# Sealed six-axis handling robot, 30 kg

## Who needs it
- Machine builders who load washing, grinding and casting machines. Spray and dust get into ordinary arms there.
- They fit the arm into their own fenced cells and bolt their own gripper to it.

## What it must do
- Floor-standing six-axis robot arm: 30 kg at the tool face, 1813 mm reach from the first axis to the wrist centre.
- Speeds, axes 1 to 6: at least 180, 180, 210, 430, 280 and 360 degrees/s.
- Travel: base ±150°; arm 90° back and 140° forward of upright; elbow 75° closing and 145° opening from square; forearm roll ±180°; wrist bend ±115°; tool turn ±320°.
- Returns to a taught point within ±0.05 mm.
- If control is lost, axes 1 to 3 come to rest at either end of travel from full speed with rated load (ISO 10218-1).
- The load stays up when power fails.

## Limits
- Mass: 330 kg at most.
- Base: 450 mm wide at most, and 560 mm behind the first axis at most, cable entry included.
- The end that carries the wrist: 250 mm wide at most, to enter machine doors.
- Protection: IP54 overall, IP67 at the wrist.

## What it meets
- Floor: four M20 bolts on a 334 mm square.
- Tool: ISO 9409-1-40-4-M6.
- Separate control cabinet: 400 V three-phase, 4 kW. Its two cables, 20 and 16 mm thick, end in size 16B plug hoods.

## Business
- 400 arms a year.
- Cost to build: €12,000 for the arm, without the cabinet.
- Processes and suppliers are open.

## Design

## What 30 kg at 1.8 m asks of the joints

1. **Links.** Axis 2 stands 200 mm ahead of axis 1. The upper arm is 800 mm long, and the forearm runs 801 mm at a 140 mm offset. Reach is 200 + 800 + √(140² + 801²) = 1813 mm. The tool face lies 125 mm further out.

2. **Gravity.** Stretched level, the load alone asks 30 × 9.81 × 1.74 = 512 N m of axis 2 and 30 × 9.81 × 0.94 = 277 N m of axis 3. With the links I estimate 1186 and 412 N m.

3. **One-sided arm, no balancer.** A two-sided arm needs a second, aligned bearing at each joint. The main bearings of bought reducers carry the arm from one side. A balancer would relieve axis 2, but its drive is rated at 1432 N m, so the balancer would only add mass and cost.

4. **Drives.** Each rated torque is the lesser of what the reducer takes and what the motor gives through it. The controller also holds axis 2's peak below the 3920 N m of tilt that reducer 1 takes.

| Axis | Motor | Ratio | Static need, N m | Rated / peak, N m | Motor speed at full axis speed |
|---|---|---|---|---|---|
| 1 | 3 kW | 125 | none on a level floor | 1176 / 2940 | 4290 rpm |
| 2 | 3 kW | 125.2 | 1186 | 1432 / 3500 | 4300 rpm |
| 3 | 2 kW | 105 | 412 | 495 / 1237 | 4165 rpm |
| 4 | 750 W | 50 | 37 plus the wrist, bent square | 89 / 265 | 4000 rpm |
| 5 | 400 W | 80 | 37 plus the wrist | 76 / 178 | 4270 rpm |
| 6 | 400 W | 50 | by the load's offset | 33 / 73 | 3390 rpm |

The motors run to 4500 rpm. Axes 1 and 2 share one motor type and axes 5 and 6 another, which serves the cost aim. Every motor has a brake and an absolute encoder.

## Getting cables through three turning joints

5. **Axis 1.** A motor on the axis saves a gear pair but closes the centre, and eight cables would then loop round the drum in the wet. I set the motor 88 mm aside and drive a hollow cycloidal reducer through a 20/68 spur pair. A steel tube of 48 mm bore leads the harness up the middle. It twists over about half a metre between two grips.

6. **Axis 4.** Forearm and wrist (about 18.7 kg at 0.47 m) and the load at 0.73 m tilt this joint with 301 N m. Braking at 1 g doubles that to 602. A size 32 strain-wave unit takes 580, so it loses to a hollow cycloidal unit rated for 880. Its motor lies 80 mm beside the axis and drives it by a 20 mm toothed belt, which leaves the bore free for the wrist's cables.

7. **Axes 5 and 6.** Concentric shafts from the elbow would keep motors out of the wrist, but they need two long shafts, one inside the other, and bevel gears. I put motor 5 across the fork, with a belt to its reducer, and motor 6 inside the wrist body. The leads of motor 6 enter on axis 5 itself in one 7.5 mm sleeve, so the wrist's motion twists them but does not flex them.

## Stopping the arm when control is lost

8. **Dampers.** Axis 1 carries about ½ × 226 × 3.6² = 1465 J, and 160 J in its rotor. An elastic buffer whose force rises evenly would peak at twice the mean force. A steel tube that folds at an even 34 kN over 50 mm takes 1700 J, and is then replaced.

9. **One damper for both ends of axis 1.** A peg under the turret meets the horn of a slide behind the drum and crushes the damper either way. Peg and horn touch at 27 mm off centre on a 222 mm radius, 7° short of straight back, so at ±173°. The peg's 22 mm spigot, bored 11, takes about 40 kN with the slide's friction. That bends it with 40 000 N × 10.5 mm / 980 mm³ = 430 MPa, so it is quenched and tempered 42CrMo4.

10. **Axes 2 and 3.** Axis 2 has a 1500 J damper at each end, against an estimated 1420 J. Elbow opening has one of 500 J against 430 J. Elbow closing has only a 3 mm polyurethane pad, which takes the drive's peak torque but no crash. The elbow meets it at 86°, where the fork is about 12 mm from the shoulder hub.

## Iron near the floor, aluminium past the elbow

11. **Castings.** Base, turret and upper arm are sand-cast ductile iron, because the dampers load them with up to 54 kN. Elbow, forearm and wrist body are A356, because each kilogram at the wrist costs axis 2 9.81 × 1.61 = 16 N m. At 400 a year and this cost aim, I choose sand patterns over die-casting tools. Welded frames would need many fitted plates round the motor seats.

12. **Sealing in two grades.** Large motors stand under sheet covers on foam gaskets. The fork has cast covers on machined faces with thin rubber. O-rings and lip seals close the reducers and the wrist.

## How the main families are made

- **Sand castings:** 1° draft, 3 mm stock on machined faces, cores for the hollows. The upper arm is a closed box with walls of about 8 mm at mid-length; two cup plugs close its core holes.
- **Motor covers and connector box:** 1.5 mm sheet, laser-cut, bent, welded and powder-coated. Bolting rims are 3 mm, and 5 mm where they take threads.
- **Gears:** 16MnCr5, hobbed, case-hardened and ground.
- **Pulleys:** 6061, all with 32 teeth of HTD 5M.
- **Peg, slide and tool flange:** 42CrMo4 bar.
- **Other turned pieces:** cable tube and the wrist's hollow ring from C45 tube, root ring and wrist adapter from 6061 bar, axis 4's cable sleeve from acetal rod.
- **Gaskets:** cut on steel-rule dies.
- **Bought:** motors, reducers, bearings, seals, belts, dampers, connectors, conduit and its fittings.

## Order of assembly and service

1. Lay slide and damper in the base and screw their cover on.
2. Bolt reducer 1 under the turret, lower both onto the base, and bolt from below. Add the cable tube.
3. Fit motor 1 with its pinion, then reducer 2, motor 2 and the upper arm.
4. Build fork, wrist and forearm on the bench. Join them to the elbow, and the elbow to the arm.
5. Thread and clamp the harness, fit the connector plate and box, grease, and close the covers.

The covers of motors 1 to 3 have open slots with slide-in grommets, so they come off with the cables plugged in. Eight M6 screws free the axis 1 damper. Reducer 1 is bolted from below, so changing it means lifting the robot off the floor.

## Check against the brief

- **30 kg:** met on rated torque; axes 2 and 3 use 83% at full stretch, on estimated link weights. A load centred 100 mm beyond the tool face asks 66 N m of axis 5 before the wrist's own weight, so longer tools need less load.
- **Reach:** met, 1813 mm.
- **Speeds:** met by the gearing: 206, 206, 238, 480, 320 and 407°/s. Not shown under load: lifting the stretched arm at 206°/s asks 11.8 N m of motor 2 at 4300 rpm, but 3 kW gives its 14.3 N m only to 2000 rpm, so its short-time torque must be checked.
- **Travel:** met: ±170°; 100° back and 155° forward; 75° closing and 160° opening; ±200°; ±130°; ±360°. Closing ends at 75° because a rolled fork can meet the shoulder past 81°.
- **±0.05 mm:** to be tested. The spur pair's 0.2 mm of play is 0.2 / 68 / 36.75 × 1813 = 0.15 mm at the wrist if the load reverses, so points should be approached from one side. Closer teeth would not spare that, since a cycloidal reducer's usual lost motion of 1 arcminute is 0.00029 × 1813 = 0.53 mm there.
- **Stopping without control:** missed at elbow closing, where safe speed limits must act before 81°. The 75° is the controller's limit, so without control the elbow runs on: a rolled fork can hit the shoulder past 81°, and a straight one stops at the pad at 86° only if it is slow. Before release, the pad must give way to a crash damper that stops even a rolled fork short of the shoulder. The model doesn't have that damper. From 75° to 81° the stop moves only 11.6 mm at its 111 mm radius, so 430 J means at least 37 kN, against 23 kN at opening, and the elbow's aluminium striker must be checked for that. The other five ends can take the energy on paper if the drives are cut by the time the stop is met, and need a drop test. Axes 1 and 2 have only 5% in hand, on estimated weights. Axis 2's damper also tilts reducer 1 with 54 kN × 0.18 m = 9.7 kN m, against 3920 N m, so it needs a longer, softer stroke or a stronger main bearing before release. The same stop slows the stretched arm at about 44 rad/s², which tilts reducer 4 with 44 × 51 kg m² = 2.2 kN m, against 880 N m. The dampers of axes 1 and 3 overload it too, so all three axes need softer stops, or reducer 4 a stronger main bearing. Axis 1's stroke ends at ±186°, so the fence must allow for that. After a crash the reducers are inspected.
- **Load held without power:** to be tested; all six motors have brakes. At full stretch those of axes 2 and 3 must hold about 9.5 and 3.9 N m, which their order must state.
- **Mass:** met on paper: my sum by link is 292 kg, which leaves harness and grease 38 kg under the limit of 330. The nominal is 284 kg, so the first arm is to be weighed.
- **Base:** met, 400 mm wide and 504 mm back over the cable frame's screws, of 450 and 560.
- **Wrist end:** met, 221 mm of 250 over the covers.
- **IP54 and IP67:** to be tested. Motor 4's cover has no gasket, so there the motor's own IP65 sealing counts. Its flange also needs a seal toward the belt's room, which isn't in the model yet.
- **Floor and tool face:** met: four 22 mm holes on a 334 mm square; four M6 on a 40 mm circle.
- **Cabinet cables:** to be tested. The 16 mm cable must go in first, and the second hood then has only about 1 mm to spare in the lid's window.
- **4 kW:** to be tested on the buyer's cycle. The motors' ratings add up to 9.55 kW, so they cannot all work at full power together. Lifting the stretched arm at full speed takes 1186 × 3.6 / 0.8 = 5.3 kW on axis 2 alone, so the controller must slow it or the cabinet be shown to bear the peak.
- **€12,000:** not costed; suppliers' prices are needed before release. Sand patterns, bent covers, shared motors and one belt tooth form serve it.
- **Also open:** reducer 4's tilt rating needs the supplier's confirmation, and the first castings should be sectioned. Axes 4 to 6 have no hard stops, so software alone protects the cables that pass axes 4 and 5.

design.py (build123d, millimetres) builds the pieces and their assembly, and ends with product, the parts list, where each made piece names the folder of its shop programs. Its other words: bodies: what moves as one, the first standing still; joins: how the copies of a body hold; joints: a tree, each at 0 in the pose drawn; couples: gears, screws, belts and cables; cables: drawn only; order: each copy with the way it comes from, and how far; show: about six seconds of the product at work; stands: false if it is held, hung or bolted down; mounted: what a wall, door or bench holds; yearly: how many are made in a year; spec: the ratings, loads, sizes and flows of such a product; drives: what moves each axis; tools: tool points with their payload; unit: two parts of one bought reducer or screw. Part 1 of 6:

FILE: design.py
"""Protected six-axis handling arm: 30 kg payload, 1813 mm reach, 284 kg. It faces -x, and its motors face -y."""

import math
from functools import cache
from typing import NamedTuple

from build123d import *


class Seat(NamedTuple):
    """A round face or bore, milled from one side down to floor; inner leaves the middle, lead chamfers the mouth at top."""
    side: str
    d: float
    floor: float
    top: float
    at: tuple = (0, 0)
    inner: float = 0
    lead: float = 0


class Flat(NamedTuple):
    """A milled face or pocket between (u0, u1, v0, v1), with the cutter's corners; edge rounds its rim."""
    side: str
    span: tuple
    floor: float
    top: float
    r: float = 10
    edge: float = 0


class Pass(NamedTuple):
    """One straight pass of an end mill from a to b; r is the radius of its corner."""
    side: str
    a: tuple
    b: tuple
    d: float
    floor: float
    top: float
    r: float = 0


class Holes(NamedTuple):
    """Like holes that start at top. kind: drill, flat (flat-bottomed), ream or tap; sink: a countersink's diameter."""
    side: str
    spots: list
    d: float
    top: float
    depth: float
    kind: str = "drill"
    through: bool = False
    sink: float = 0
    fine: float = 0
    turn: Location = Location()


class Pad(NamedTuple):
    """A round buffer, on a threaded stud if it has one. With a stroke it is a crash damper, whose steel tube folds once, at an even force; without, a polyurethane pad."""
    d: float
    high: float
    thread: int = 0
    stud: float = 0
    stroke: float = 0
    joules: float = 0


class Striker(NamedTuple):
    """A stop of axis 3 on the elbow, square to the arm's nose: the side of its face that it lies on, x of that face, and the turn back onto the elbow.
    wide: at its tip and its root; foot: y of its root on the ring; toe: how far that runs on before the face; fillet: under the face."""
    way: int
    face: float
    angle: float
    radii: tuple
    wide: tuple
    foot: float
    toe: float = 0
    fillet: float = 0


def polar(r, angle, at=(0, 0)):
    return (at[0] + r * math.cos(math.radians(angle)), at[1] + r * math.sin(math.radians(angle)))


def swung(at, angle, origin=(0, 0)):
    """A place, turned anticlockwise about the origin that it is measured from."""
    return polar(math.hypot(*at), math.degrees(math.atan2(at[1], at[0])) + angle, origin)


def ring_of(count, circle, first=None, at=(0, 0)):
    """Places on a pitch circle; they straddle the first axis unless the first angle is given."""
    return [polar(circle / 2, (180 / count if first is None else first) + 360 * k / count, at) for k in range(count)]


def grid(us, vs):
    return [(u, v) for u in us for v in vs]


def shrunk(span, by):
    return (span[0] + by, span[1] - by, span[2] + by, span[3] - by)


def o_ring_groove(side, ring, face):
    """A face groove that squeezes the cord by a fifth."""
    bore, cord = ring
    return Seat(side, bore + 2.4 * cord, face + (-0.8 if side[0] == "+" else 0.8) * cord, face, inner=bore - 0.4 * cord)


def through_stock(holes):
    """Blind holes that are drilled before the face at their mouth is milled."""
    return holes._replace(top=holes.top + (STOCK if holes.side[0] == "+" else -STOCK), depth=holes.depth + STOCK)


def mirrored(half):
    """Corners with v > 0, and their mirror images back along the other side."""
    return [*half, *[(c[0], -c[1], *c[2:]) for c in reversed(half)]]


# ---------------------------------------------------------------- axes and pose
SHOULDER_OFFSET, SHOULDER_HEIGHT = 200, 496
ARM_LENGTH, ELBOW_OFFSET, FOREARM_LENGTH, FLANGE_DISTANCE = 800, 140, 801, 125
LEAN, WRIST_DROP = 35, 35
FORWARD_2, BACK_2, FOLD_3, OPEN_3 = 155, 100, 75, 160  # ranges of axis 2 from upright, and of axis 3 from square
OVERRUN = 2  # so far past its range axis 2 or 3 meets a buffer; both faces of each stop are milled
BACK_OVERRUN = 0.5  # less where axis 2 leans back, so that the buffer's stroke ends with the arm clear of the rear box
FOLD_OVERRUN = 11.1  # more where axis 3 folds: it meets its pad at 86.1 degrees, with the fork 12 mm from the shoulder hub, and the stop ends with 6 mm left for the castings' error
# A rolled fork is wider and can meet the shoulder past 81 degrees, so the controller ends the fold of axis 3 at 75
# The crash dampers stop the stretched arm with its rated load from full speed, and are then changed; they bear their drive's peak torque without folding
# The fold of axis 3 has no such damper: its pad takes the drive's peak torque, and the controller's safe limits slow the axis before it
BUFFER, SHOULDER_BUFFER = Pad(32, 75, stroke=50, joules=1700), Pad(32, 46, 8, 12, 28, 1500)
ELBOW_BUFFER, FOLD_BUFFER = Pad(25, 35, 6, 12, 22, 500), Pad(25, 3, 6, 8)

SHOULDER = Pos(-SHOULDER_OFFSET, 0, SHOULDER_HEIGHT)
ARM = SHOULDER * Rot(0, LEAN, 0)
ELBOW = ARM * Pos(0, 0, ARM_LENGTH)
ROLL = ELBOW * Pos(0, 0, ELBOW_OFFSET)
FORK = ROLL * Pos(-FOREARM_LENGTH, 0, 0)
WRIST = FORK * Rot(0, -WRIST_DROP, 0)
AXIS_2, AXIS_3, AXIS_4 = (-SHOULDER_OFFSET, SHOULDER_HEIGHT), (0, ARM_LENGTH), (0, ELBOW_OFFSET)

# ---------------------------------------------------------------- shop sizes
STOCK, LEAD, PLAY, PRESS = 3, 0.5, 0.05, 0.02  # machining stock on castings, lead-in chamfer, play of a pilot, interference of a bearing or dowel
DRAFT = 1  # degrees, on each face that a pattern is drawn along
TAPER = math.tan(math.radians(DRAFT))
SHEET, BEND_R, FRAME, PLATE = 1.5, 1.5, 3, 5  # PLATE takes threads
FOAM, GASKET = 4, 2.5  # closed-cell gaskets on cast faces: as cut, and drawn down onto their spacers
RUBBER_SHEET, FLAT_SEAL, THIN_RUBBER, THIN_SEAL = 2, 1.6, 1, 0.8  # rubber gaskets on flat faces: as cut and as fitted
PIN_SEAT = 8  # a dowel is pressed so deep into its seat; it clocks the link and takes the torque of a crash
PIN_LAND, PIN_FLANK = 0.2, 30  # the lands of its diamond head as a share of its diameter, and the slope of the flanks
SPACER_D, SEAL_GRIP = {4: 6, 5: 8, 6: 9}, 0.3  # gasket spacers by their screw; oversize of what is rubber and pressed in
PITCH = {3: 0.5, 4: 0.7, 5: 0.8, 6: 1, 8: 1.25, 10: 1.5, 12: 1.75}
CLEAR = {3: 3.4, 4: 4.5, 5: 5.5, 6: 6.6, 8: 9, 10: 11, 12: 13.5}
CAP_HEAD = {3: 5.5, 4: 7, 5: 8.5, 6: 10, 8: 13, 10: 16, 12: 18}

# O-rings (bore, cord); each shuts the room that it seals off from the outside
O_CASE_1, O_CARRIER_1, O_TUBE, O_CASE_2, O_OUTPUT_2, O_CASE_3, O_OUTPUT_3 = (206, 2.5), (92, 2.5), (62, 2), (204, 1.5), (106, 2), (142, 1.5), (62, 2)
O_CASE_4, O_ROOT, O_CASE_5, O_OUTPUT_5, O_RING, O_CASE_6, O_ADAPTER, O_NOSE, O_FLANGE = (108, 1.5), (114, 2), (87, 1), (58, 2), (62, 1.5), (70, 1.5), (89, 2), (5, 1), (27.5, 1.5)


# ---------------------------------------------------------------- servo motors
class Servo(NamedTuple):
    frame: float
    pilot: float
    pilot_high: float
    circle: float
    screw: int
    hole: float
    flange: float
    shaft: float
    shaft_long: float
    key: float
    stator: float
    brake: float
    encoder: float
    end_screw: int


SERVO_130 = Servo(130, 110, 5, 145, 8, 9, 12, 22, 55, 6, 165, 50, 35, 8)
SERVO_100 = Servo(100, 95, 3, 115, 8, 9, 10, 19, 45, 6, 125, 42, 28, 6)
SERVO_80 = Servo(80, 70, 3, 90, 5, 7, 8, 19, 30, 6, 92, 34, 24, 5)
SERVO_60 = Servo(60, 50, 3, 70, 4, 4.5, 7, 14, 30, 5, 78, 30, 22, 5)
KEYWAY = {5: 2.3, 6: 2.8}  # DIN 6885 depth in the hub, by the key's width
POWER_SOCKET, SIGNAL_SOCKET, SOCKET_LONG, PLUG_LONG = 20, 12, 12, 22
SHAFT_SHOULDER = 4
POWER_LEAD, ENCODER_LEAD = 6, 5  # the flying leads of the two small frames

# ---------------------------------------------------------------- base
FOOT, FOOT_TOP, FOOT_PAD, FOOT_RELIEF, FOOT_BOLTS = 400, 20, 118, 3, 167
DRUM_R, DRUM_TOP, DRUM_WALL = 197, 202, 10
DECK_UNDER, DECK, DECK_BOSS = 121, (126, 140), 150
NECK_STEM, NECK_HALF, NECK_X, NECK_Z, NECK_WALL = 102, 160, (200, 288), (14, 152), 10
NECK_WINDOW = (-131, 131, 38, 128)
ENTRY_X, ENTRY_AT, ENTRY_WINDOW, ENTRY_PLATE = (184, 196), (-26, 83), (86, 36), (120, 58, 6)  # the wall that seals the neck and grips the harness
HARNESS = {  # each cable: diameter, connector, y where it passes the wall, place in the tube of axis 1
    "power 1": (10, 0, -49, (12, -9)), "power 2": (10, 0, -62, (0, -15)), "power 3": (8, 0, -37, (-13, -8)), "power 4-6": (11, 0, -24, (-13, 6)),
    "encoder 1": (6, 1, -5, (16, 2)), "encoder 2": (6, 1, 6, (10, 10)), "encoder 3": (6, 1, -32, (1, 0)), "encoder 4-6": (8, 1, -18, (-1, 14))}
ENTRY_ROWS = (-9, 9)
PEG_R = 222
# The stop of axis 1 lies on the neck, behind the drum. From either side the peg meets the horn of a slide and drives it along a channel;
# the slide crushes the buffer in its window against the ends of a pocket in the base and of one in the cover
SLIDE_X, SLIDE_WIDE, SLIDE_Y, SLIDE_Z, SLIDE_PLAY = 245, 60, (-42, 166), (155, 175), 0.2
SLIDE_SIDES = (SLIDE_X - SLIDE_WIDE / 2, SLIDE_X + SLIDE_WIDE / 2)
HORN_HALF, HORN_ROOT, STOP_PAD_Y, STOP_WALLS_Y = 12, 3, -14, (50, 28)  # the front wall leaves the drum at the first, and the rear wall starts at the second
STOP_COVER_Y, STOP_COVER_WIDE, STOP_COVER_T = (HORN_HALF + HORN_ROOT + BUFFER.stroke, 158), 100, 10
BUFFER_1_Y, BUFFER_1_Z, WINDOW_R = STOP_COVER_Y[0] + 8, sum(SLIDE_Z) / 2, 4
BUFFER_1_ROOM = (SLIDE_X - BUFFER.d / 2 - 0.5, SLIDE_X + BUFFER.d / 2 + 0.5, BUFFER_1_Y - SLIDE_PLAY / 2, BUFFER_1_Y + BUFFER.high + SLIDE_PLAY / 2)
ZERO_1_ANGLE, DRAIN_1_Z = 115, 134  # a pin through the turret's floor finds the zero of axis 1; its old grease leaves under the reducer
ZERO_1 = polar(DRUM_R - DRUM_WALL, ZERO_1_ANGLE)

# Axis 1: cycloidal reducer of size 120C behind a spur pair
R1_CARRIER, R1_PILOT, R1_FLANGE, R1_HOLLOW = 150, 199, 250, 72
R1_BOTTOM, R1_FLANGE_Z, R1_TOP, R1_RATIO = 146, (185, 205), 218, 36.75
MODULE, GEAR_TEETH, PINION_TEETH, BACKLASH = 2, 68, 20, 0.1
GEAR_Z, PINION_Z, PINION_HUB = (236, 256), (234, 258), (36, 281)
MOTOR_1_ANGLE, MOTOR_1_FACE = -84, 290
MOTOR_1_AT = polar(MODULE * (GEAR_TEETH + PINION_TEETH) / 2, MOTOR_1_ANGLE)
BEARING, BEARING_1_Z = (70, 90, 10), 258  # 6814
BEARING_1_TOP = BEARING_1_Z + BEARING[2]
TUBE_D, TUBE_BORE, TUBE_SPIGOT, TUBE_FLANGE, TUBE_TOP = 56, 48, 62, (88, 6), 284
BUSH_BORE, BUSH_LONG, BUSH_RIM = 44, 12, (54, 3)  # a plastic bush in each end of the tube keeps the harness off the steel
INPUT_LEAD = (4, 11)  # the cone of 20 degrees on the input gears of axes 2 and 3: so much in radius, over this length
SEAL_1, SEAL_2, SEAL_3, SEAL_5 = (TUBE_D, 72, 8), (42, 58, 8), (36, 52, 7), (BEARING[0], 82, 4)

CARRIER_TAPS = Holes("-Z", ring_of(8, 122), 12, R1_BOTTOM, 24, "tap")
CARRIER_PIN = Holes("+Z", [(61, 0)], 8, R1_BOTTOM, 10, "ream")
GEAR_TAPS = Holes("+Z", ring_of(6, 88), 6, GEAR_Z[0], 12, "tap", True)
TUBE_TAPS = Holes("-Z", ring_of(4, 76), 5, DECK_UNDER, 11, "tap")
NECK_TAPS = Holes("+X", grid((-143, 0, 143), (30, 136)), 6, NECK_X[1], 16, "tap", True)
CONNECTOR_WINDOW, CONNECTOR_SCREWS, CONNECTOR_FLANGE = (82, 35), (103, 32), (113, 43)  # size 16B
CONNECTOR_HOLES = grid(*[(-v / 2, v / 2) for v in CONNECTOR_SCREWS])
ENTRY_TAPS = Holes("+X", [(ENTRY_AT[0] + u, ENTRY_AT[1] + v) for u, v in CONNECTOR_HOLES], 5, ENTRY_X[1], ENTRY_X[1] - ENTRY_X[0], "tap", True)
BASE_EARTH_TAP = Holes("+X", [(112, 70)], 5, 222, 11, "tap")
STOP_COVER_TAPS = Holes("+Z", grid((SLIDE_X - 36.5, SLIDE_X + 36.5), (76, 100, 124, 148)), 6, SLIDE_Z[1], 12, "tap")
FLOOR_HOLES = grid((-FOOT_BOLTS, FOOT_BOLTS), (-FOOT_BOLTS, FOOT_BOLTS))  # four M20 on a square of 334
DOWEL_HOLES = grid((-172, 172), (-130, 130))
LIFTING_TAPS = Holes("+Z", grid((-125, 125), (-184, 184)), 10, FOOT_TOP, FOOT_TOP + STOCK, "tap", True)  # for four DIN 580 M10 eye bolts, 170 kg each at 45 degrees, whose 45 mm eyes turn clear of the drum and of the floor bolts' heads
DRAIN_1 = Holes("+Y", [(0, DRAIN_1_Z)], 20, DRUM_R - 1, 14, "tap", True, fine=1.5)
DRAIN_1_DUCT = DRAIN_1._replace(d=17, depth=DRAIN_1.top - TUBE_D / 2 + 1, kind="drill")
BASE_JIG = [Holes("+Z", DOWEL_HOLES, 12, FOOT_TOP, FOOT_TOP + STOCK, through=True),
            Holes("+Z", ring_of(4, 300), 9, DECK[1], DECK[1] - DECK[0], through=True),  # drains
            Holes("+Z", FLOOR_HOLES, 22, FOOT_TOP, FOOT_TOP + STOCK, through=True), LIFTING_TAPS, NECK_TAPS, ENTRY_TAPS, BASE_EARTH_TAP,
            DRAIN_1, DRAIN_1_DUCT]
BASE_CUTS = [
    *[Flat("-Z", (x - 80, x + 80, y - 80, y + 80), 0, -STOCK) for x, y in grid((-141, 141), (-141, 141))],
    Seat("-Z", 160, DECK_UNDER, DECK_UNDER - STOCK, inner=44), Seat("-Z", TUBE_SPIGOT + 5.6, DECK_UNDER + 1.6, DECK_UNDER), TUBE_TAPS,
    Seat("+Z", 2 * DRUM_R + 4, DRUM_TOP, DRUM_TOP + STOCK, inner=2 * DRUM_R - 40),
    Seat("+Z", 180, DECK_BOSS, DECK_BOSS + STOCK, inner=44),
    Seat("+Z", R1_CARRIER, R1_BOTTOM, DECK_BOSS, inner=44, lead=LEAD),
    Seat("+Z", TUBE_SPIGOT, DECK_UNDER - 1, R1_BOTTOM),
    Holes("+Z", CARRIER_TAPS.spots, CLEAR[12], R1_BOTTOM, R1_BOTTOM - DECK_UNDER, through=True),
    CARRIER_PIN, Holes("+Z", [ZERO_1], 6, DRUM_TOP, 10, "ream"),
    Flat("+Z", (DRUM_R - 2, NECK_X[1] + 12, STOP_COVER_Y[0] - 6, NECK_HALF + 10), SLIDE_Z[1], SLIDE_Z[1] + STOCK),
    Flat("+Z", (SLIDE_SIDES[0] - SLIDE_PLAY, SLIDE_SIDES[1] + SLIDE_PLAY, STOP_PAD_Y - 12, NECK_HALF + 10), SLIDE_Z[0], SLIDE_Z[1] + STOCK),
    Flat("+Z", BUFFER_1_ROOM, BUFFER_1_Z - BUFFER.d / 2, SLIDE_Z[0], WINDOW_R), STOP_COVER_TAPS,
    *[Seat("+Z", 38, FOOT_TOP - 2, FOOT_TOP, at) for at in FLOOR_HOLES],
]

# Connector plate and rear box
PLATE_X = NECK_X[1] + GASKET
PLATE_FACE = PLATE_X + PLATE
PLATE_SPAN, BOX_SPAN, BOX_END = (-156, 156, 18, 148), (-163, 163, 6, 155), 486
BOX_WINDOW = [(-134, 25, 3), (-9, 25, 3), (-9, 37.5, 3), (134, 37.5, 3), (134, 128.5, 3), (-9, 128.5, 3), (-9, 141, 3), (-134, 141, 3)]
BOX_X = (PLATE_FACE + FLAT_SEAL + FRAME, BOX_END - FRAME - FLAT_SEAL - PLATE)
CONNECTORS = [(-108, 83), (-36, 83)]  # upright, with room for a lever and fingers between them
BOARD_AT, BOARD_SIZE, BOARD_HOLES, BOARD_T, STANDOFF = (74, 104), (92, 44), (84, 36), 1.6, 8
BOARD_INLET, BOARD_OUTLET = 32, -32
BATTERY_AT, BATTERY, BATTERY_SCREWS, BATTERY_EAR = (74, 58), (56, 32, 17), 70, 2
EARTH_AT, GROMMET_AT, GROMMET_D = (18, 56), (18, 104), 14
PLATE_TAPS = {name: Holes("+X", spots, d, PLATE_FACE, PLATE, "tap", True) for name, d, spots in (
    ("connector", 4, [(y + u, z + v) for y, z in CONNECTORS for v, u in CONNECTOR_HOLES]),
    ("board", 3, [(BOARD_AT[0] + u * BOARD_HOLES[0] / 2, BOARD_AT[1] + v * BOARD_HOLES[1] / 2) for u, v in grid((-1, 1), (-1, 1))]),
    ("battery", 4, [(BATTERY_AT[0] + u * BATTERY_SCREWS / 2, BATTERY_AT[1]) for u in (-1, 1)]),
    ("earth", 5, [EARTH_AT]))}
LID_TAPS = Holes("+X", grid((-156, 156), (40, 121)) + grid((-70, 70), (13, 148)), 4, BOX_X[1] + PLATE, PLATE, "tap", True)
# The cabinet's cables pass the lid's window with their hoods on, and a split frame closes round them, each in line with its connector
LID_WINDOW_AT, LID_WINDOW, SPLIT_FRAME = tuple(sum(both) / 2 for both in zip(*CONNECTORS)), (110, 50), (140, 74, 14)
CABINET_CABLES = [(d, y - LID_WINDOW_AT[0]) for d, (y, _) in zip((20, 16), CONNECTORS)]
SPLIT_FRAME_HOLES = grid((-63, 63), (-30, 30))
SPLIT_FRAME_TAPS = Holes("+X", [(LID_WINDOW_AT[0] + u, LID_WINDOW_AT[1] + v) for u, v in SPLIT_FRAME_HOLES], 4, BOX_END, FRAME, "tap", True)

# ---------------------------------------------------------------- turret
SKIRT_R, SKIRT_Z, SKIRT_TOP, TURRET_WALL, TURRET_FLOOR = 210, R1_FLANGE_Z[1], 242, 9, (211, 223)
PROW_ANGLES = (125, 139, 153, 166, 177, 188, 199, 212, 225, 238)  # where the leaning front leaves the skirt
PROW_TOP = 440
PROW = [(-195, 118), (-258, 80), (-299, 48), (-310, 16), (-310, -22), (-300, -56), (-250, -92), (-180, -137)]
PROW_INSIDE = [(-190, 110), (-252, 72), (-290, 42), (-300, 14), (-300, -20), (-291, -50), (-244, -84), (-175, -129)]
RIM = ((-297, -55, 428), (-115, -175, 337), (-20, -208, 298))  # the near wall's sloping rim
TRAY_X, TRAY_ROOF, TRAY_Z, TRAY_R, TRAY_HALF = 38, 100, (235, 315), (230, 243), 212
PADS_X, PAD_HOLES_Z, PAD_SIZE, PAD_FACE = (-35, 54), (235, 285), (28, 76), 213
TRAY_ROOM = (max(PADS_X) + PAD_SIZE[0] / 2, 260, TURRET_WALL - TRAY_HALF, TRAY_HALF - TURRET_WALL)  # cored out up to the rear pads, so that the tray's corners keep an even wall
PEG_AT, PEG_D, PEG_LONG, PEG_RIB_TOP = (-PEG_R, 0), 30, 18, 330
PEG_SPIGOT = (22, 30)  # it takes the blow in shear, and the screw keeps the peg's shoulder down on its milled face
WEB_Y = (46, 64)
WEB = [(-110, 280), (-110, 560), (-84, 548), (-50, 410, 120), (20, 350, 120), (100, 312), (100, 280)]
LEDGE, LEDGE_Z = (-88, 97, -176, 50), (268, 282)
GEAR_BOSS = [(0, SKIRT_Z - STOCK), (128, SKIRT_Z - STOCK), (128, 236, 8), (88, 270), (0, 270)]
TUBE_GAP = 2  # the cored hole turns round the cable tube with so much room
GEAR_ROOM = [(0, 195), (96, 195), (96, 230, 3), (76, 230, 3), (76, BEARING_1_Z, 3), (TUBE_D / 2 + TUBE_GAP, BEARING_1_Z), (TUBE_D / 2 + TUBE_GAP, 300), (0, 300)]
OUTLET_1, CONDUIT_D, FITTING_SCREWS = (-30, 318), 30, 50
LUG_2_Y, LUG_2_FLARE, LUG_2_TOP, LUG_2_TAIL = (88, 124), 16, 131, 35  # the stop lug of axis 2; y: where its flared root ends, and its tip; top: under the axis; tail: its width below
BACK_STOP, FORWARD_STOP = (1, 180, 22), (-1, 148, 0)  # each buffer on it: the way it points, its radius, and its turn from straight under the axis
STOP_2_TIP = 32  # a buffer's tip lies so far to the side of that radius
STOP_2_SEAT = STOP_2_TIP - SHOULDER_BUFFER.high
TRAY_RELIEF = [(66, 330), (66, 302), (TRAY_ROOF, 302), (260, 245), (260, 330)]  # the tray's far corner is low, so that the arm has room for the rear buffer's stroke
EYE_BOSSES = [(34, -188), (34, 188)]  # the far boss and the far pads mirror the near ones
CLAMP_1_AT, CLAMP_1_Z, CLAMP_1_D, CLAMP_1_SPAN = (44, 9), 400, 40, (20, 75, -15, 33)  # the turret grips the harness half a metre after the base does

# Axis 2: cycloidal reducer of size 160N
RING_2_R, RING_2_Y, RING_2_LIP, RING_2_FLOOR = 127, (-51, 64), 117, -27
MOTOR_2_FACE, RING_2_WALL = RING_2_FLOOR - STOCK, -4
R2_PILOT, R2_FLANGE, R2_OUTPUT, R2_Y, R2_FLANGE_Y, R2_RATIO = 202, 238, 160, (14, 102), (44, 64), 125.21
POINTER_LUG, POINTER_TOP, POINTER_WIDE = 14, 130, 18
POINTER = [(14, POINTER_TOP), (62, POINTER_TOP), (62, POINTER_TOP + 19), (88, POINTER_TOP + 19)]

# Motor covers: outlines of the outside, in the turret's, the shoulder's and the elbow's frame
COVER_1 = [(30, 36), (-62, 36), (-62, -100), (-80, -100), (-80, -157), (40, -157), (78, -157), (78, 36)]
COVER_1_SEAM, COVER_1_TOP, COVER_1_EARS = 5, 552, [(-30, -167), (45, -167), (88, -120), (88, 0)]
COVER_1_SLOT, COVER_3_SLOT, PAIR_SLOT, GROMMET_LIP = 38, 18, 22, 2  # each cover slides off its cables
PAIR_GATE_1, PAIR_GATE_2 = (14, 348), (-60, 460)  # (y, z) where motor 2's cables leave cover 1 and enter cover 2
PAIR = [(10, -3.5), (6, 6.5)]  # their diameters, and their places across the gates
COVER_2 = [(40, 76), (-61, 76), (-73, 64), (-73, -64), (-61, -76), (40, -76), (61, -76), (79, -56), (118, -56), (118, 56), (79, 56), (61, 76)]
COVER_2_FOOT = [(min(x, 113), z) for x, z in COVER_2]  # flush where it passes cover 1
COVER_2_SEAM, COVER_2_END, COVER_2_EARS = 5, -330, [(40, 86), (-83, 0), (-22, -86), (45, -86)]
COVER_3_MAIN = [(-53, -29.5), (-53, -47), (-46, -54), (63, -54), (63, 54), (-53, 54)]
COVER_3_BAY = [(-53, 54), (-64, 54), (-90, 37), (-90, -18), (-74, -31), (-53, -31)]
COVER_3 = COVER_3_BAY[1:] + COVER_3_MAIN[1:-1]
COVER_3_END, COVER_3_STEP, COVER_3_EARS = -193, 10, [(10, 64), (73, 0), (28, -64), (-26, -64)]
COVER_4 = [(75, 56), (75, 121), (56, 121), (56, 169.6), (-109, 169.6)]
COVER_4_SKIRT = [(-109, 82.5), (-92, 82.5), (-88, 56), (-50, 56)]
COVER_4_Y = (-128, -35)
RIM_WIDE, EAR_D = 5, 18

R1_CASE_TAPS = Holes("-Z", ring_of(12, 230, MOTOR_1_ANGLE + 15), 10, SKIRT_Z, 18, "tap")
CASE_1_PIN = Holes("-Z", [polar(115, MOTOR_1_ANGLE + 180)], 8, SKIRT_Z, 10, "ream")
PEG_TAP = Holes("-Z", [PEG_AT], 10, SKIRT_Z + PEG_SPIGOT[1] + 1, 20, "tap")
CLAMP_1_TAPS = Holes("+Z", grid((48,), (CLAMP_1_AT[1] - 10, CLAMP_1_AT[1] + 10)), 5, LEDGE_Z[1], 10, "tap")
MOTOR_1_TAPS = Holes("+Z", ring_of(4, SERVO_130.circle, at=MOTOR_1_AT), 8, MOTOR_1_FACE, 15, "tap")
COVER_1_TAPS = Holes("+Z", COVER_1_EARS, 5, LEDGE_Z[1], 9, "tap")
R2_CASE_TAPS = Holes("+Y", ring_of(16, 220, at=AXIS_2), 10, R2_FLANGE_Y[0], 18, "tap")
CASE_2_PIN = Holes("+Y", [polar(110, 0, AXIS_2)], 8, R2_FLANGE_Y[0], 10, "ream")
MOTOR_2_TAPS = Holes("-Y", ring_of(4, SERVO_130.circle, at=AXIS_2), 8, MOTOR_2_FACE, 15, "tap")
COVER_2_TAPS = Holes("-Y", [(AXIS_2[0] + x, AXIS_2[1] + z) for x, z in COVER_2_EARS], 5, RING_2_FLOOR, 11, "tap")
POINTER_TAPS = Holes("+Z", [(AXIS_2[0], 24), (AXIS_2[0], 44)], 4, AXIS_2[1] + POINTER_TOP, 8, "tap")
FITTING_1_TAPS = Holes("+Y", ring_of(2, FITTING_SCREWS, 0, OUTLET_1), 5, WEB_Y[1], WEB_Y[1] - WEB_Y[0], "tap", True)
BRACKET_TAPS = Holes("+Y", [(-100, 352), (-92, 408), (-64, 420)], 6, WEB_Y[1], WEB_Y[1] - WEB_Y[0], "tap", True)  # they take the user's valves
TURRET_BUFFER_TAPS = [Holes("+-"[way < 0] + "X", [(sum(LUG_2_Y) / 2, -r)], SHOULDER_BUFFER.thread, way * STOP_2_SEAT, SHOULDER_BUFFER.stud + 2, "tap", turn=SHOULDER * Rot(0, -turn, 0))
                      for way, r, turn in (BACK_STOP, FORWARD_STOP)]
LUG_2_SEATS = [Pass("+Y", *[swung((way * (STOP_2_SEAT + 10), -at), turn, AXIS_2) for at in (LUG_2_TOP - 2, BACK_STOP[1] + SHOULDER_BUFFER.d / 2 + 2)], 20, *LUG_2_Y) for way, _, turn in (BACK_STOP, FORWARD_STOP)]
GREASE_2 = [Holes("-X", [(6, 0)], 10, -RING_2_R, RING_2_R - 102, "tap", True, 17, 1, SHOULDER * Rot(0, 30, 0)),
            Holes("-Y", [(8, -92)], 10, RING_2_FLOOR, RING_2_WALL - RING_2_FLOOR, "tap", True, 15, 1, SHOULDER)]
GREASE_1 = Holes("+Z", [(26, 73)], 10, 274, 18, "tap", fine=1)  # inlet of axis 1
GREASE_1_DUCT = Holes("+Z", GREASE_1.spots, 6, GREASE_1.top - GREASE_1.depth, 27, through=True)
TURRET_DRAINS = [polar(180, angle) for angle in (62, 95, 130, 212, 232, 262)]
TURRET_JIG = [Holes("-Z", TURRET_DRAINS, 9, TURRET_FLOOR[0], TURRET_FLOOR[1] - TURRET_FLOOR[0], through=True),
              *[Holes(side, grid(PADS_X, PAD_HOLES_Z), 10, y, 20, "tap", True) for side, y in (("-Y", -PAD_FACE), ("+Y", PAD_FACE))], Holes("+Z", EYE_BOSSES, 12, TRAY_Z[1], 24, "tap"),
              CLAMP_1_TAPS, COVER_1_TAPS, COVER_2_TAPS, FITTING_1_TAPS, BRACKET_TAPS, *map(through_stock, TURRET_BUFFER_TAPS), *GREASE_2, GREASE_1, GREASE_1_DUCT]
TURRET_CUTS = [
    Seat("-Z", 260, SKIRT_Z, SKIRT_Z - STOCK, inner=180),
    Seat("-Z", R1_PILOT, R1_TOP + 1, SKIRT_Z, inner=170, lead=1),
    Seat("-Z", BEARING[1], BEARING_1_TOP, BEARING_1_Z, lead=LEAD),  # H7: only the ring that turns is tight
    Seat("-Z", BEARING[1] - 7, BEARING_1_TOP + 0.5, BEARING_1_TOP),  # the shoulder clears the inner ring
    Seat("-Z", SEAL_1[1], BEARING_1_TOP + SEAL_1[2] + 1, BEARING_1_TOP + 0.5, lead=LEAD), R1_CASE_TAPS, CASE_1_PIN,
    Holes("-Z", [ZERO_1], 6, TURRET_FLOOR[0], TURRET_FLOOR[1] - TURRET_FLOOR[0], "ream", True),
    Seat("-Z", PEG_D + 6, SKIRT_Z, SKIRT_Z - STOCK, PEG_AT), Seat("-Z", PEG_SPIGOT[0], PEG_TAP.top, SKIRT_Z, PEG_AT), PEG_TAP,
    Flat("+Z", tuple(at + way * 66 for at in MOTOR_1_AT for way in (-1, 1)), MOTOR_1_FACE, MOTOR_1_FACE + STOCK),
    Seat("+Z", SERVO_130.pilot, MOTOR_1_FACE - SERVO_130.pilot_high - 0.1, MOTOR_1_FACE, MOTOR_1_AT, lead=LEAD),
    Seat("+Z", 50, 228, MOTOR_1_FACE - SERVO_130.pilot_high, MOTOR_1_AT), MOTOR_1_TAPS,
    Flat("+Z", (AXIS_2[0] - 20, AXIS_2[0] + 20, -20, RING_2_Y[1] + 20), POINTER_TAPS.top, POINTER_TAPS.top + STOCK), POINTER_TAPS,
    Seat("+Y", R2_FLANGE + 2, R2_FLANGE_Y[0], RING_2_Y[1], AXIS_2, inner=R2_PILOT - 16),
    Seat("+Y", R2_PILOT, R2_Y[0] - 2, R2_FLANGE_Y[0], AXIS_2, inner=R2_PILOT - 40, lead=LEAD),
    Seat("+Y", SEAL_2[1], RING_2_WALL - SEAL_2[2], RING_2_WALL, AXIS_2, lead=LEAD), R2_CASE_TAPS, CASE_2_PIN,
    Seat("-Y", 186, MOTOR_2_FACE, MOTOR_2_FACE - STOCK, AXIS_2, inner=40),
    Seat("-Y", SERVO_130.pilot, MOTOR_2_FACE + SERVO_130.pilot_high + 0.1, MOTOR_2_FACE, AXIS_2, inner=40, lead=LEAD), MOTOR_2_TAPS,
]

# ---------------------------------------------------------------- upper arm (z along it)
ARM_FACE, ARM_BACK, ARM_HALF, ARM_WALL, ARM_CHAMFER = 130, 234, 74, 8, 9
ARM_PARTING = ARM_FACE + ARM_CHAMFER
ARM_FLANK = [(RING_2_R, 45, 400), (ARM_HALF, 290, 700)]
ARM_PROFILE = [(60, -130), (104, -130), (172, 24, 600), (ARM_BACK, 185, 300), (ARM_BACK, 660, 500), (200, 800, 200), (154, 880), (60, 880)]
ARM_ROOM_FLANK = [(98, 92, 12), (ARM_HALF - ARM_WALL - 1, 288, 700), (ARM_HALF - ARM_WALL - 1, 728, 12)]
ARM_ROOM_PROFILE = [(ARM_FACE + ARM_WALL, 80), (183, 80), (ARM_BACK - ARM_WALL, 187, 290), (ARM_BACK - ARM_WALL, 659, 490), (205, 740), (ARM_FACE + ARM_WALL, 740)]
HUB_2_Y, HUB_3_Y, HUB_2_WEB, HUB_3_WEB = 66, 64, 120, 119
CORE_HOLES, CORE_PLUG = [(0, 233), (0, 570)], (52, 10)
PLUG_BOSS_WALL = 6  # with its stock, hardly thicker than the wall that feeds it
CLAMPS_Z, CLAMP_PAD, CLAMP_SCREWS, CONDUIT_Y = (290, 470, 650), ARM_BACK + 3, 56, ARM_BACK + 22
EDGE_NOTCH = [Pass("-Y", (x, 93), (x + 11, 141), 12, ARM_PARTING + 1, ARM_FACE) for x in (-120, -113)]
STOP_2_Y, STOP_2_WIDE, STOP_2_HEEL = 90, 32, 40  # the stop lugs of axis 2
STOPS_2 = [  # each where it meets its buffer: the side of its face that it lies on, its reach, and the turn back onto the arm
    (way, r + SHOULDER_BUFFER.d / 2, turn + way * met) for (way, r, turn), met in ((BACK_STOP, BACK_2 + BACK_OVERRUN), (FORWARD_STOP, FORWARD_2 + OVERRUN))]
LUG_3_HALF, LUG_3_Z, LUG_3_Y, LUG_3_BUFFER = 20, (670, 712), (66, 93, 102), (79, 689)  # y: the nose's tip, its root, the end of the land
FOLD_PROUD = 0.7  # within this stroke, 23% of its height, the wide fold buffer takes the drive's peak torque (11.1 kN, 3 J); only a harder blow reaches the iron land beside it
NOSE_3_FOLD, NOSE_3_OPEN, ZERO_3_R = LUG_3_HALF + FOLD_PROUD - FOLD_BUFFER.high, 12.5, 101  # from the arm's middle: the nose's seat for the fold buffer, and the face that the elbow's buffer meets

# Axis 3: cycloidal reducer of size 170
RING_3_R, RING_3_Y, RING_3_LIP, RING_3_FLOOR = 93, (6, 62), 86, 16
MOTOR_3_FACE, RING_3_WALL = 9, 34
R3_PILOT, R3_FLANGE, R3_OUTPUT, R3_Y, R3_FLANGE_Y, R3_RATIO = 140, 170, 120, (36, 101), (62, 78), 105

R2_OUTPUT_TAPS = Holes("+Y", ring_of(15, 128, 0), 10, R2_Y[1], 22, "tap")
R3_OUTPUT_TAPS = Holes("+Y", ring_of(9, 88, 0), 10, R3_Y[1], 22, "tap")
OUTPUT_2_PIN = Holes("-Y", [polar(64, 12)], 8, R2_Y[1], 10, "ream")
OUTPUT_3_PIN = Holes("-Y", [polar(44, 20)], 8, R3_Y[1], 10, "ream")
CLAMP_TAPS = Holes("+Y", grid((-CLAMP_SCREWS / 2, CLAMP_SCREWS / 2), CLAMPS_Z), 6, CLAMP_PAD, CLAMP_PAD - ARM_BACK + ARM_WALL + 3, "tap", True)
USER_TAPS = Holes("+Y", [(x, z) for _, z in CORE_HOLES for x in (-14, 14)], 6, ARM_BACK, ARM_WALL + 3, "tap", True)  # they hold the casting for milling, and take the user's hoses
ARM_BUFFER_TAPS = Holes("-X", [LUG_3_BUFFER], FOLD_BUFFER.thread, -NOSE_3_FOLD, FOLD_BUFFER.stud + 2, "tap")
ARM_GREASE = Holes("+Y", [(0, 0), AXIS_3], 10, HUB_2_WEB - 2, 13, "tap", True, fine=1)
ARM_JIG = [CLAMP_TAPS, USER_TAPS, through_stock(ARM_BUFFER_TAPS), ARM_GREASE]
ARM_CUTS = [
    Seat("-Y", R2_OUTPUT, R2_Y[1], R2_Y[1] - 4, inner=70, lead=LEAD),
    Holes("-Y", R2_OUTPUT_TAPS.spots, CLEAR[10], R2_Y[1], HUB_2_WEB - R2_Y[1] + STOCK, through=True), OUTPUT_2_PIN,
    Pass("-Y", (0, 136), (0, 152), 1.5, STOP_2_Y + 1, STOP_2_Y),  # it faces the pointer's notch when the arm is upright
    Seat("-Y", 2 * RING_3_R + 6, HUB_3_Y, HUB_3_Y - STOCK, AXIS_3, inner=152),
    Seat("-Y", R3_OUTPUT, R3_Y[1], R3_Y[1] - 4, AXIS_3, inner=36, lead=LEAD),
    Holes("-Y", [(x, z + ARM_LENGTH) for x, z in R3_OUTPUT_TAPS.spots], CLEAR[10], R3_Y[1], HUB_3_WEB - R3_Y[1] + STOCK, through=True),
    OUTPUT_3_PIN._replace(spots=[(x, z + ARM_LENGTH) for x, z in OUTPUT_3_PIN.spots]),
    Holes("-Y", [(0, ARM_LENGTH - ZERO_3_R)], 4, LUG_3_Y[0], 6, "ream"),  # a pin through the elbow's lug finds the zero of axis 3
    Seat("+Y", 150, HUB_2_WEB, HUB_2_WEB + STOCK, inner=80), Seat("+Y", 110, HUB_3_WEB, HUB_3_WEB + STOCK, AXIS_3, inner=50)]
PLUG_SEATS = [Seat("-Y", CORE_PLUG[0] - 0.09, ARM_FACE + CORE_PLUG[1], ARM_FACE, at, lead=1) for at in CORE_HOLES]
LUG_3_LANDS = [Pass("-Y", (way * (half + 6), LUG_3_Z[0] - 10), (way * (half + 6), LUG_3_BUFFER[1] + FOLD_BUFFER.d / 2), 12, floor, LUG_3_Y[0])
               for way, half, floor in ((-1, NOSE_3_FOLD, LUG_3_Y[1]), (1, NOSE_3_OPEN, LUG_3_Y[2]), (-1, LUG_3_HALF, LUG_3_Y[2]))]
STOP_2_FACES = [Pass("-Y", *[swung((way * (STOP_2_TIP - 8), -r), angle) for r in (RING_2_R + 7, reach + 2)], 16, LUG_2_Y[1] + 2, STOP_2_Y) for way, reach, angle in STOPS_2]

# ---------------------------------------------------------------- elbow (-x along the forearm)
MOUTH_X, MOUTH_R, HOUSING_BACK, HOUSING_R, HOUSING_SHIFT = -200, 76, -110, 88, (-6, 8)

ELBOW_WEB = [(-60, -40), (-86, -36), (-106, 6, 150), (-128, 40, 150), (-176, 76, 40), (-188, 98), (-188, 110), (-104, 110), (-40, 70)]
ELBOW_GUSSET = [(RING_3_Y[0] + 1, 5), (-30, 86), (-30, 110), (20, 110), (20, 5)]
ELBOW_PARTING, COLLAR = -3, (79, 7)
CABLE_BOX, CABLE_BOX_END, BOX_WALL, BOX_CORNER = (-35, 62, 79, 220), -57, 5, 11
OUTLET_3, DROP_AT, DROP_D, MOTOR_4_WINDOW = (-79, 182), (-78, -14), 20, (-94, -62, 150, 165)
PORT_PAD, PORT_FACE, O_PORT = (44, 68), CABLE_BOX[1] + 6, (34, 2)  # the conduit's fitting seals on this milled pad, over an O-ring
JUNCTION_3, JUNCTION_3_X, JUNCTION_3_Z = (4, 44, 184, 213), (-104, -68), 206
STRIKER_Y, ELBOW_MARK, STOP_3_R = (50, 100), (-14, 8, -108, -88), ARM_LENGTH - LUG_3_BUFFER[1]  # y: a striker's rim, and its tip
FOLD_STRIKER = Striker(-1, -NOSE_3_FOLD - FOLD_BUFFER.high, -FOLD_3 - FOLD_OVERRUN, (101, 127), (18, 45), 30)
# The second carries its buffer, and is square to the nose once that is crushed. It stands close to the elbow's lid, so its root runs forward under the buffer
OPEN_STRIKER = Striker(1, NOSE_3_OPEN + ELBOW_BUFFER.high - ELBOW_BUFFER.stroke, OPEN_3 + OVERRUN + math.degrees(ELBOW_BUFFER.stroke / STOP_3_R), (98, 135), (24, 31), 14, 24, 2)
STRIKERS = (FOLD_STRIKER, OPEN_STRIKER)
ELBOW_BUFFER_TAPS = Holes("-X", [(LUG_3_BUFFER[0], -STOP_3_R)], ELBOW_BUFFER.thread, OPEN_STRIKER.face, ELBOW_BUFFER.stud + 2, "tap", turn=Rot(0, -OPEN_STRIKER.angle, 0))
BULGE_D, BULGE_X = 76, -143

# Axis 4: hollow cycloidal reducer of size 140 behind a 5M belt. Its carrier is bolted to the elbow, and its case turns with the forearm on two main bearings
PULLEY_TEETH, BELT_PITCH, BELT_BACK = 32, 5, 1.6
PULLEY_D = round(PULLEY_TEETH * BELT_PITCH / math.pi - 1.14, 1)
GROOVE_DEEP, GROOVE_R, GROOVE_FLARE, GROOVE_TIP_R = 2.16, 1.56, 7, 0.48  # HTD 5M
PULLEY_RIM, PULLEY_WIDE = (55, 1.5), 12
BELT_4, BELT_4_WIDE, BELT_5, BELT_5_WIDE = 320, 20, 500, 9
MOTOR_4_ANGLE, MOTOR_4_FACE = 190, -100
MOTOR_4_SLIDE = SERVO_80.hole - SERVO_80.screw  # the motor slides so far in its bore and on its screws, pushed by a jack screw, to tension the belt
MOTOR_4_AT = polar((BELT_4 - PULLEY_TEETH * BELT_PITCH) / 2, MOTOR_4_ANGLE, AXIS_4)
R4_CARRIER, R4_FLANGE, R4_SHAFT, R4_HOLLOW, R4_FLANGE_X, R4_BACK, R4_RATIO = 115, 142, 45, 32, (-205, -185), -153, 50
R4_CORE, R4_CASE_X, R4_STEP, R4_ROOM = 98, (-211, -161), -177, -159  # the root screws' heads are sunk in the case, which fills the elbow's mouth
R4_WALL, R4_WALL_BORE, BELT_ROOM, R4_SHAFT_END = -143, 72, -138, -135
HOLLOW_PULLEY_X, HOLLOW_PULLEY_WIDE, HOLLOW_PULLEY_BORE, PULLEY_SPIGOT = R4_SHAFT_END + PULLEY_RIM[1], BELT_4_WIDE + 1.5, 28, 5.5  # its two rims guide the belt
ROLL_PULLEY_X, ROLL_PULLEY_LEAD = MOTOR_4_FACE - SERVO_80.pilot_high - SHAFT_SHOULDER, 2  # it has no rim, and enters the belt's loop with its chamfer first
END_WASHER_4, END_PLAY = (25, 5.3, 2), 0.5  # a hub is so much longer than its shaft, so that the end screw clamps it
ROOT_X, ROOT_D, ROOT_SPIGOT = (-223, -201.5), 150, (100, 4)
SLEEVE_D, SLEEVE_BORE, SLEEVE_FLANGE, SLEEVE_END = 27, 23, (50, 4), -104
ZERO_PLATE, ZERO_SCREWS, ZERO_RING, ZERO_PAD = (16, 16, 3), 8, -73, -81

R3_CASE_TAPS = Holes("+Y", ring_of(16, 156), 6, R3_FLANGE_Y[0], 17, "tap")
CASE_3_PIN = Holes("+Y", [(78, 0)], 6, R3_FLANGE_Y[0], 8, "ream")
MOTOR_3_TAPS = Holes("-Y", ring_of(4, SERVO_100.circle), 8, MOTOR_3_FACE, 17, "tap")
COVER_3_TAPS = Holes("-Y", COVER_3_EARS, 5, RING_3_FLOOR, 11, "tap")
R4_CIRCLE = ring_of(12, 100, 0)  # ten screws; a dowel stands in one of the two places that no key reaches
R4_CASE_TAPS = Holes("+X", [spot for k, spot in enumerate(R4_CIRCLE) if k not in (5, 7)], 6, R4_BACK, 17, "tap")
CASE_4_PIN = Holes("-X", [R4_CIRCLE[5]], 6, R4_BACK, R4_WALL - R4_BACK, "ream", True)
R4_PULLEY_TAPS = Holes("+X", ring_of(4, 38.5), 3, R4_SHAFT_END, 8, "tap")
MOTOR_4_TAPS = Holes("+X", ring_of(4, SERVO_80.circle, at=MOTOR_4_AT), 5, MOTOR_4_FACE, 10, "tap")
MOTOR_4_HOLES = [MOTOR_4_TAPS._replace(spots=MOTOR_4_TAPS.spots[:1], through=True),  # the first opens into the belt's room, and the others are blind
                 MOTOR_4_TAPS._replace(spots=MOTOR_4_TAPS.spots[1:])]
COVER_4_TAPS = Holes("+Z", [(-104.5, -92), (-104.5, -66)], 4, COVER_4[-1][1] - SHEET, 13, "tap", True)
SKIRT_4_TAPS = COVER_4_TAPS._replace(side="-Z", top=COVER_4_SKIRT[0][1] + SHEET)
LID_3_SPAN = shrunk(CABLE_BOX, 6.5)
ELBOW_LID_TAPS = Holes("+X", [(LID_3_SPAN[0], LID_3_SPAN[2]), (LID_3_SPAN[1], 154), *grid(LID_3_SPAN[:2], LID_3_SPAN[3:])], 4, CABLE_BOX_END, 10, "tap")
JUNCTION_3_TAPS = Holes("+X", grid(shrunk(JUNCTION_3, 7)[:2], (JUNCTION_3_Z,)), 4, JUNCTION_3_X[0], 11, "tap")
JACK_TAP = Holes("-Y", [(MOTOR_4_FACE + SERVO_80.flange / 2, 112)], 4, CABLE_BOX[0] - 0.5, 11.5, "tap", True)
FITTING_3_TAPS = Holes("+Y", ring_of(2, FITTING_SCREWS, 90, OUTLET_3), 5, PORT_FACE, 20, "tap", True)
ELBOW_ZERO_TAPS = Holes("-Y", ring_of(2, ZERO_SCREWS, 90, (MOUTH_X + 9, ELBOW_OFFSET)), 3, ZERO_PAD, 10, "tap", True)
ROOT_ZERO_TAPS = Holes("-Y", ring_of(2, ZERO_SCREWS, 90, (ROOT_X[0] + 11, 0)), 3, ZERO_RING, 7, "tap")
SLEEVE_TAPS = Holes("-X", ring_of(3, 41, 0), 3, ROOT_X[0] - ROOT_SPIGOT[1], 8, "tap")
GREASE_3 = [Holes("-Y", [(0, -76)], 10, RING_3_FLOOR, 14, "tap", True, 14, 1),  # the second closes the hole through which the belt's tension is gauged
            Holes("-Y", [(-129, 0)], 10, -95, 29, "tap", True, 14, 1, Pos(0, 0, ELBOW_OFFSET) * Rot(-30, 0, 0))]
R4_SCREW_SPOTS = [(y, z + ELBOW_OFFSET) for y, z in R4_CASE_TAPS.spots]
ELBOW_JIG = [*MOTOR_4_HOLES, JACK_TAP, COVER_3_TAPS, COVER_4_TAPS, SKIRT_4_TAPS, ELBOW_LID_TAPS, JUNCTION_3_TAPS, FITTING_3_TAPS, ELBOW_ZERO_TAPS, ELBOW_BUFFER_TAPS, *GREASE_3]
ELBOW_CUTS = [
    Seat("+Y", 2 * RING_3_R + 2, RING_3_Y[1], RING_3_Y[1] + STOCK, inner=110),
    Seat("+Y", R3_PILOT, RING_3_WALL, RING_3_Y[1], inner=90, lead=LEAD),
    Seat("+Y", SEAL_3[1], RING_3_WALL - SEAL_3[2], RING_3_WALL, lead=LEAD), R3_CASE_TAPS, CASE_3_PIN,
    Holes("+Y", [(0, -ZERO_3_R)], 4, RING_3_Y[1] - 1, 15, "ream", True),
    Seat("-Y", 140, MOTOR_3_FACE, MOTOR_3_FACE - STOCK, inner=34),
    Seat("-Y", SERVO_100.pilot, MOTOR_3_FACE + SERVO_100.pilot_high + 0.1, MOTOR_3_FACE, inner=34, lead=LEAD), MOTOR_3_TAPS,
    Seat("-X", 170, MOUTH_X, MOUTH_X - STOCK, AXIS_4, inner=120),
    Seat("-X", R4_FLANGE + 2, R4_ROOM, MOUTH_X, AXIS_4, inner=100),
    Seat("-X", R4_CARRIER, R4_BACK, R4_ROOM, AXIS_4, inner=36, lead=1),
    Seat("-X", R4_WALL_BORE, BELT_ROOM + 1, R4_BACK, AXIS_4),
    Seat("+X", 112, R4_WALL, BELT_ROOM + STOCK, AXIS_4),
    Holes("-X", R4_SCREW_SPOTS, CLEAR[6], R4_BACK, R4_WALL - R4_BACK, through=True), CASE_4_PIN._replace(spots=[(y, z + ELBOW_OFFSET) for y, z in CASE_4_PIN.spots]),
    Flat("+X", (-132, CABLE_BOX[0] - 0.5, 72, 180), MOTOR_4_FACE, MOTOR_4_FACE + STOCK),
    Seat("+X", SERVO_80.pilot + MOTOR_4_SLIDE, HOUSING_BACK - 1, MOTOR_4_FACE, MOTOR_4_AT, lead=LEAD),
    Flat("+Y", tuple(at + way * (size / 2 + 2) for at, size in zip(OUTLET_3, PORT_PAD) for way in (-1, 1)), PORT_FACE, PORT_FACE + STOCK),
    o_ring_groove("+Y", O_PORT, PORT_FACE)._replace(at=OUTLET_3),
    *[Pass("+Y", *[swung((of.face - of.way * 10, -r), of.angle) for r in (of.radii[0] - 6, of.radii[1])], 20, RING_3_Y[1] + 2, STRIKER_Y[1], of.fillet) for of in STRIKERS],
]

# ---------------------------------------------------------------- forearm and fork (origin at the wrist centre)
FOREARM_ROOT = FOREARM_LENGTH + ROOT_X[0]
FOREARM = [(58, 225), (58, 300, 40), (45, 349, 40), (45, 470, 60), (74, 550, 40)]
FOREARM_WALL = 6
FORK_R, FORK_Y, CHEEK = 57, (-87, 92), 72
FORK_CORNER = ((176, FORK_R), (208, 43))
FORK_SIDES = (FORK_Y[0] - STOCK - 1, FORK_Y[1] + STOCK + 1)
FORK_REAR = [(176, *FORK_SIDES, FORK_R, 3), (204, *FORK_SIDES, FORK_R, 24), (216, -84, 88, FORK_R, 31), (232, -69, 70, FORK_R, 43), (250, -54, 54, 54, 50)]  # x, from y, to y, half height, corner
THROAT = [(-70, CHEEK), (58, CHEEK, 20), (76, 59, 20), (103, 57, 8), (108, 38, 10), (128, 16, 18)]
MOTOR_ROOM, ROOM_HALF = (135, 204, -68, 64), 50
ROOM_REAR = [(MOTOR_ROOM[1], *MOTOR_ROOM[2:], ROOM_HALF, 10), (220, -62, 62, ROOM_HALF, 28), (240, -47, 47, 47, 43)]
JUNCTION_5, JUNCTION_5_Y, JUNCTION_5_SEAT, SHELF_X = (104, 148, -29, 29), (-94, -74), 12, (66, 131)
SHELF_EDGE = 3  # the shelf's rim is rounded where the leads of motor 6 pass over it
COVER_HIGH, COVER_WALL = {"-": 19, "+": 21}, 3.5
UNDER_PAD, TOP_PADS, PAD_HOLES = 205, (360, 448), 30
UNDER_PAD_FACE, TOP_PAD_FACE = -FORK_R - 8, 52

# Axis 5: strain-wave reducer of size 25 behind a 5M belt
R5_PILOT, R5_FLANGE, R5_OUTPUT, R5_Y, R5_FLANGE_Y, R5_RATIO = 86, 104, 66, (47, 96), (83, 92), 80
MOTOR_5_X, MOTOR_5_FACE, MOTOR_PLATE, BELT_5_Y = (BELT_5 - PULLEY_TEETH * BELT_PITCH) / 2, 79, 5, 97
BLOCK_SPAN = (92, 104, -15, 15)
BARREL_R, BARREL_HALF, TAIL, TAIL_END, TUNNEL = 55, 70, 76, 86, 66
RING_Y, RING_WEB, RING_BORES = (-89, -67), 6, (46, 63)  # the cheek's seal runs on this ring with its lip toward the water outside
WRIST_GROMMET_Y = (-54, -46)  # it grips the leads of motor 6 on axis 5
RING_BUSH = (59, 10, 69, 1.5)  # bore, length, rim and its height: it keeps those leads off the ring's edge
LOOP_D, CORE_D, PAIR_D = 7.5, 1.5, 2.2  # its six cores and three screened pairs are stranded in one greased PTFE sleeve of 6.5 bore
CORES_AT, PAIRS_AT = [(0, 0), *[polar(2.5, 225 + 35 * k) for k in range(-2, 3)]], {k: polar(2.15, 45 + 62 * k) for k in (-1, 0, 1)}  # where they leave the sleeve in the wrist
LOOP = [  # the sleeve's service loop, from the junction's clamp over the shelf's rim and the ring's bush onto axis 5: places and headings
    ((JUNCTION_5[0], sum(JUNCTION_5_Y) / 2, -20), (-1, 0, 0)), ((73, -91, 0), (-2, -2, 5)), ((40, -97, 24), (-1, 0, 0)), ((23, -97, 19), (-5, 0, -3)), ((7, -89, 8), (-4, 5, -3))]

# Axis 6: strain-wave reducer of size 20
NOSE_X, NOSE_D, ADAPTER_SPIGOT, MOTOR_6_FACE, ADAPTER_STEP = -73, 112, 92, -56, -79
NOSE_FLOOR = MOTOR_6_FACE + 0.1  # the adapter seats on its shoulder
R6_FLANGE, R6_PILOT, R6_OUTPUT, R6_FLANGE_X, R6_BACK, R6_FACE, R6_RATIO = 90, 68, 56, (-110, -91), -74, -112, 50
R6_SCREW_SEAT, R6_SCREWS = -105, ring_of(12, 80)
SEAL_6, SEAL_6_BACK, SEAL_6_LEAD = (25, 35, 7), -65.5, (1.5, 4)  # a lip seal in the adapter runs on the wave generator's hub, whose end is coned to enter it
# The tool face is ISO 9409-1-40-4-M6
TOOL_RIM, TOOL_RECESS, TOOL_CIRCLE, TOOL_SPIGOT = (50, 6), (25, 6), 40, (30, 9)
R6_WEB, R6_ROOM = (-102.5, -95), -88  # the flange is screwed to this web from inside

ROOT_TAPS = Holes("+X", ring_of(12, 130), 5, FOREARM_ROOT, 14, "tap")
R5_CASE_TAPS = Holes("+Y", ring_of(10, 95), 4, R5_FLANGE_Y[0], R5_FLANGE_Y[0] - CHEEK, "tap", True)
R5_OUTPUT_TAPS = Holes("-Y", ring_of(8, 34), 6, R5_Y[0], 13, "tap")
CASE_5_PIN = Holes("+Y", [(-47.5, 0)], 4, R5_FLANGE_Y[0], 5, "ream")  # blind, since it lies outside the O-ring and the cheek's inner face is wet
OUTPUT_5_PIN = Holes("+Y", [(24, 0)], 6, R5_Y[0], PIN_SEAT, "ream")  # this dowel is pressed into the bare wrist body, since reducer 5 is shut behind its output
OUTPUT_5_SINK = 0.5  # it goes so much deeper, until its chamfer lands on the end of the reamed hole, and its head clears the reducer's floor by as much
COVER_SPOTS, NOSE_ANGLES = grid((76, 127, 178), (-41, 41)), (72, 144, 216, 288)
NEAR_COVER_TAPS, FAR_COVER_TAPS = (Holes(side, COVER_SPOTS, 4, y, 12, "tap") for side, y in zip(("-Y", "+Y"), FORK_Y))
# Four more screws hold each cover round axis 5: the near ones in the cheek, the far ones in the reducer's flange
NEAR_NOSE_TAPS = Holes("-Y", [polar(50.5, angle) for angle in NOSE_ANGLES], 4, FORK_Y[0], -CHEEK - FORK_Y[0], "tap", True)
FAR_NOSE_TAPS = Holes("+Y", [polar(47.5, angle) for angle in NOSE_ANGLES], 4, FORK_Y[1], R5_FLANGE_Y[1] - R5_FLANGE_Y[0], "tap", True)
COVER_NOSE = {"-": (NEAR_NOSE_TAPS.spots, 6.5), "+": (FAR_NOSE_TAPS.spots, 12)}  # their places, and the height of their heads' seats
JUNCTION_5_TAPS = Holes("-Y", grid((122,), (-18, 18)), 4, JUNCTION_5_Y[1], 12, "tap", True)
PLATE_5_TAPS = Holes("+Y", grid((122,), (-20, 20)) + grid((149,), (-39, 39)), 4, MOTOR_5_FACE, 9, "tap")
BLOCK_TAPS = Holes("+Y", grid((98,), (-9, 9)), 4, MOTOR_5_FACE, 10, "tap")
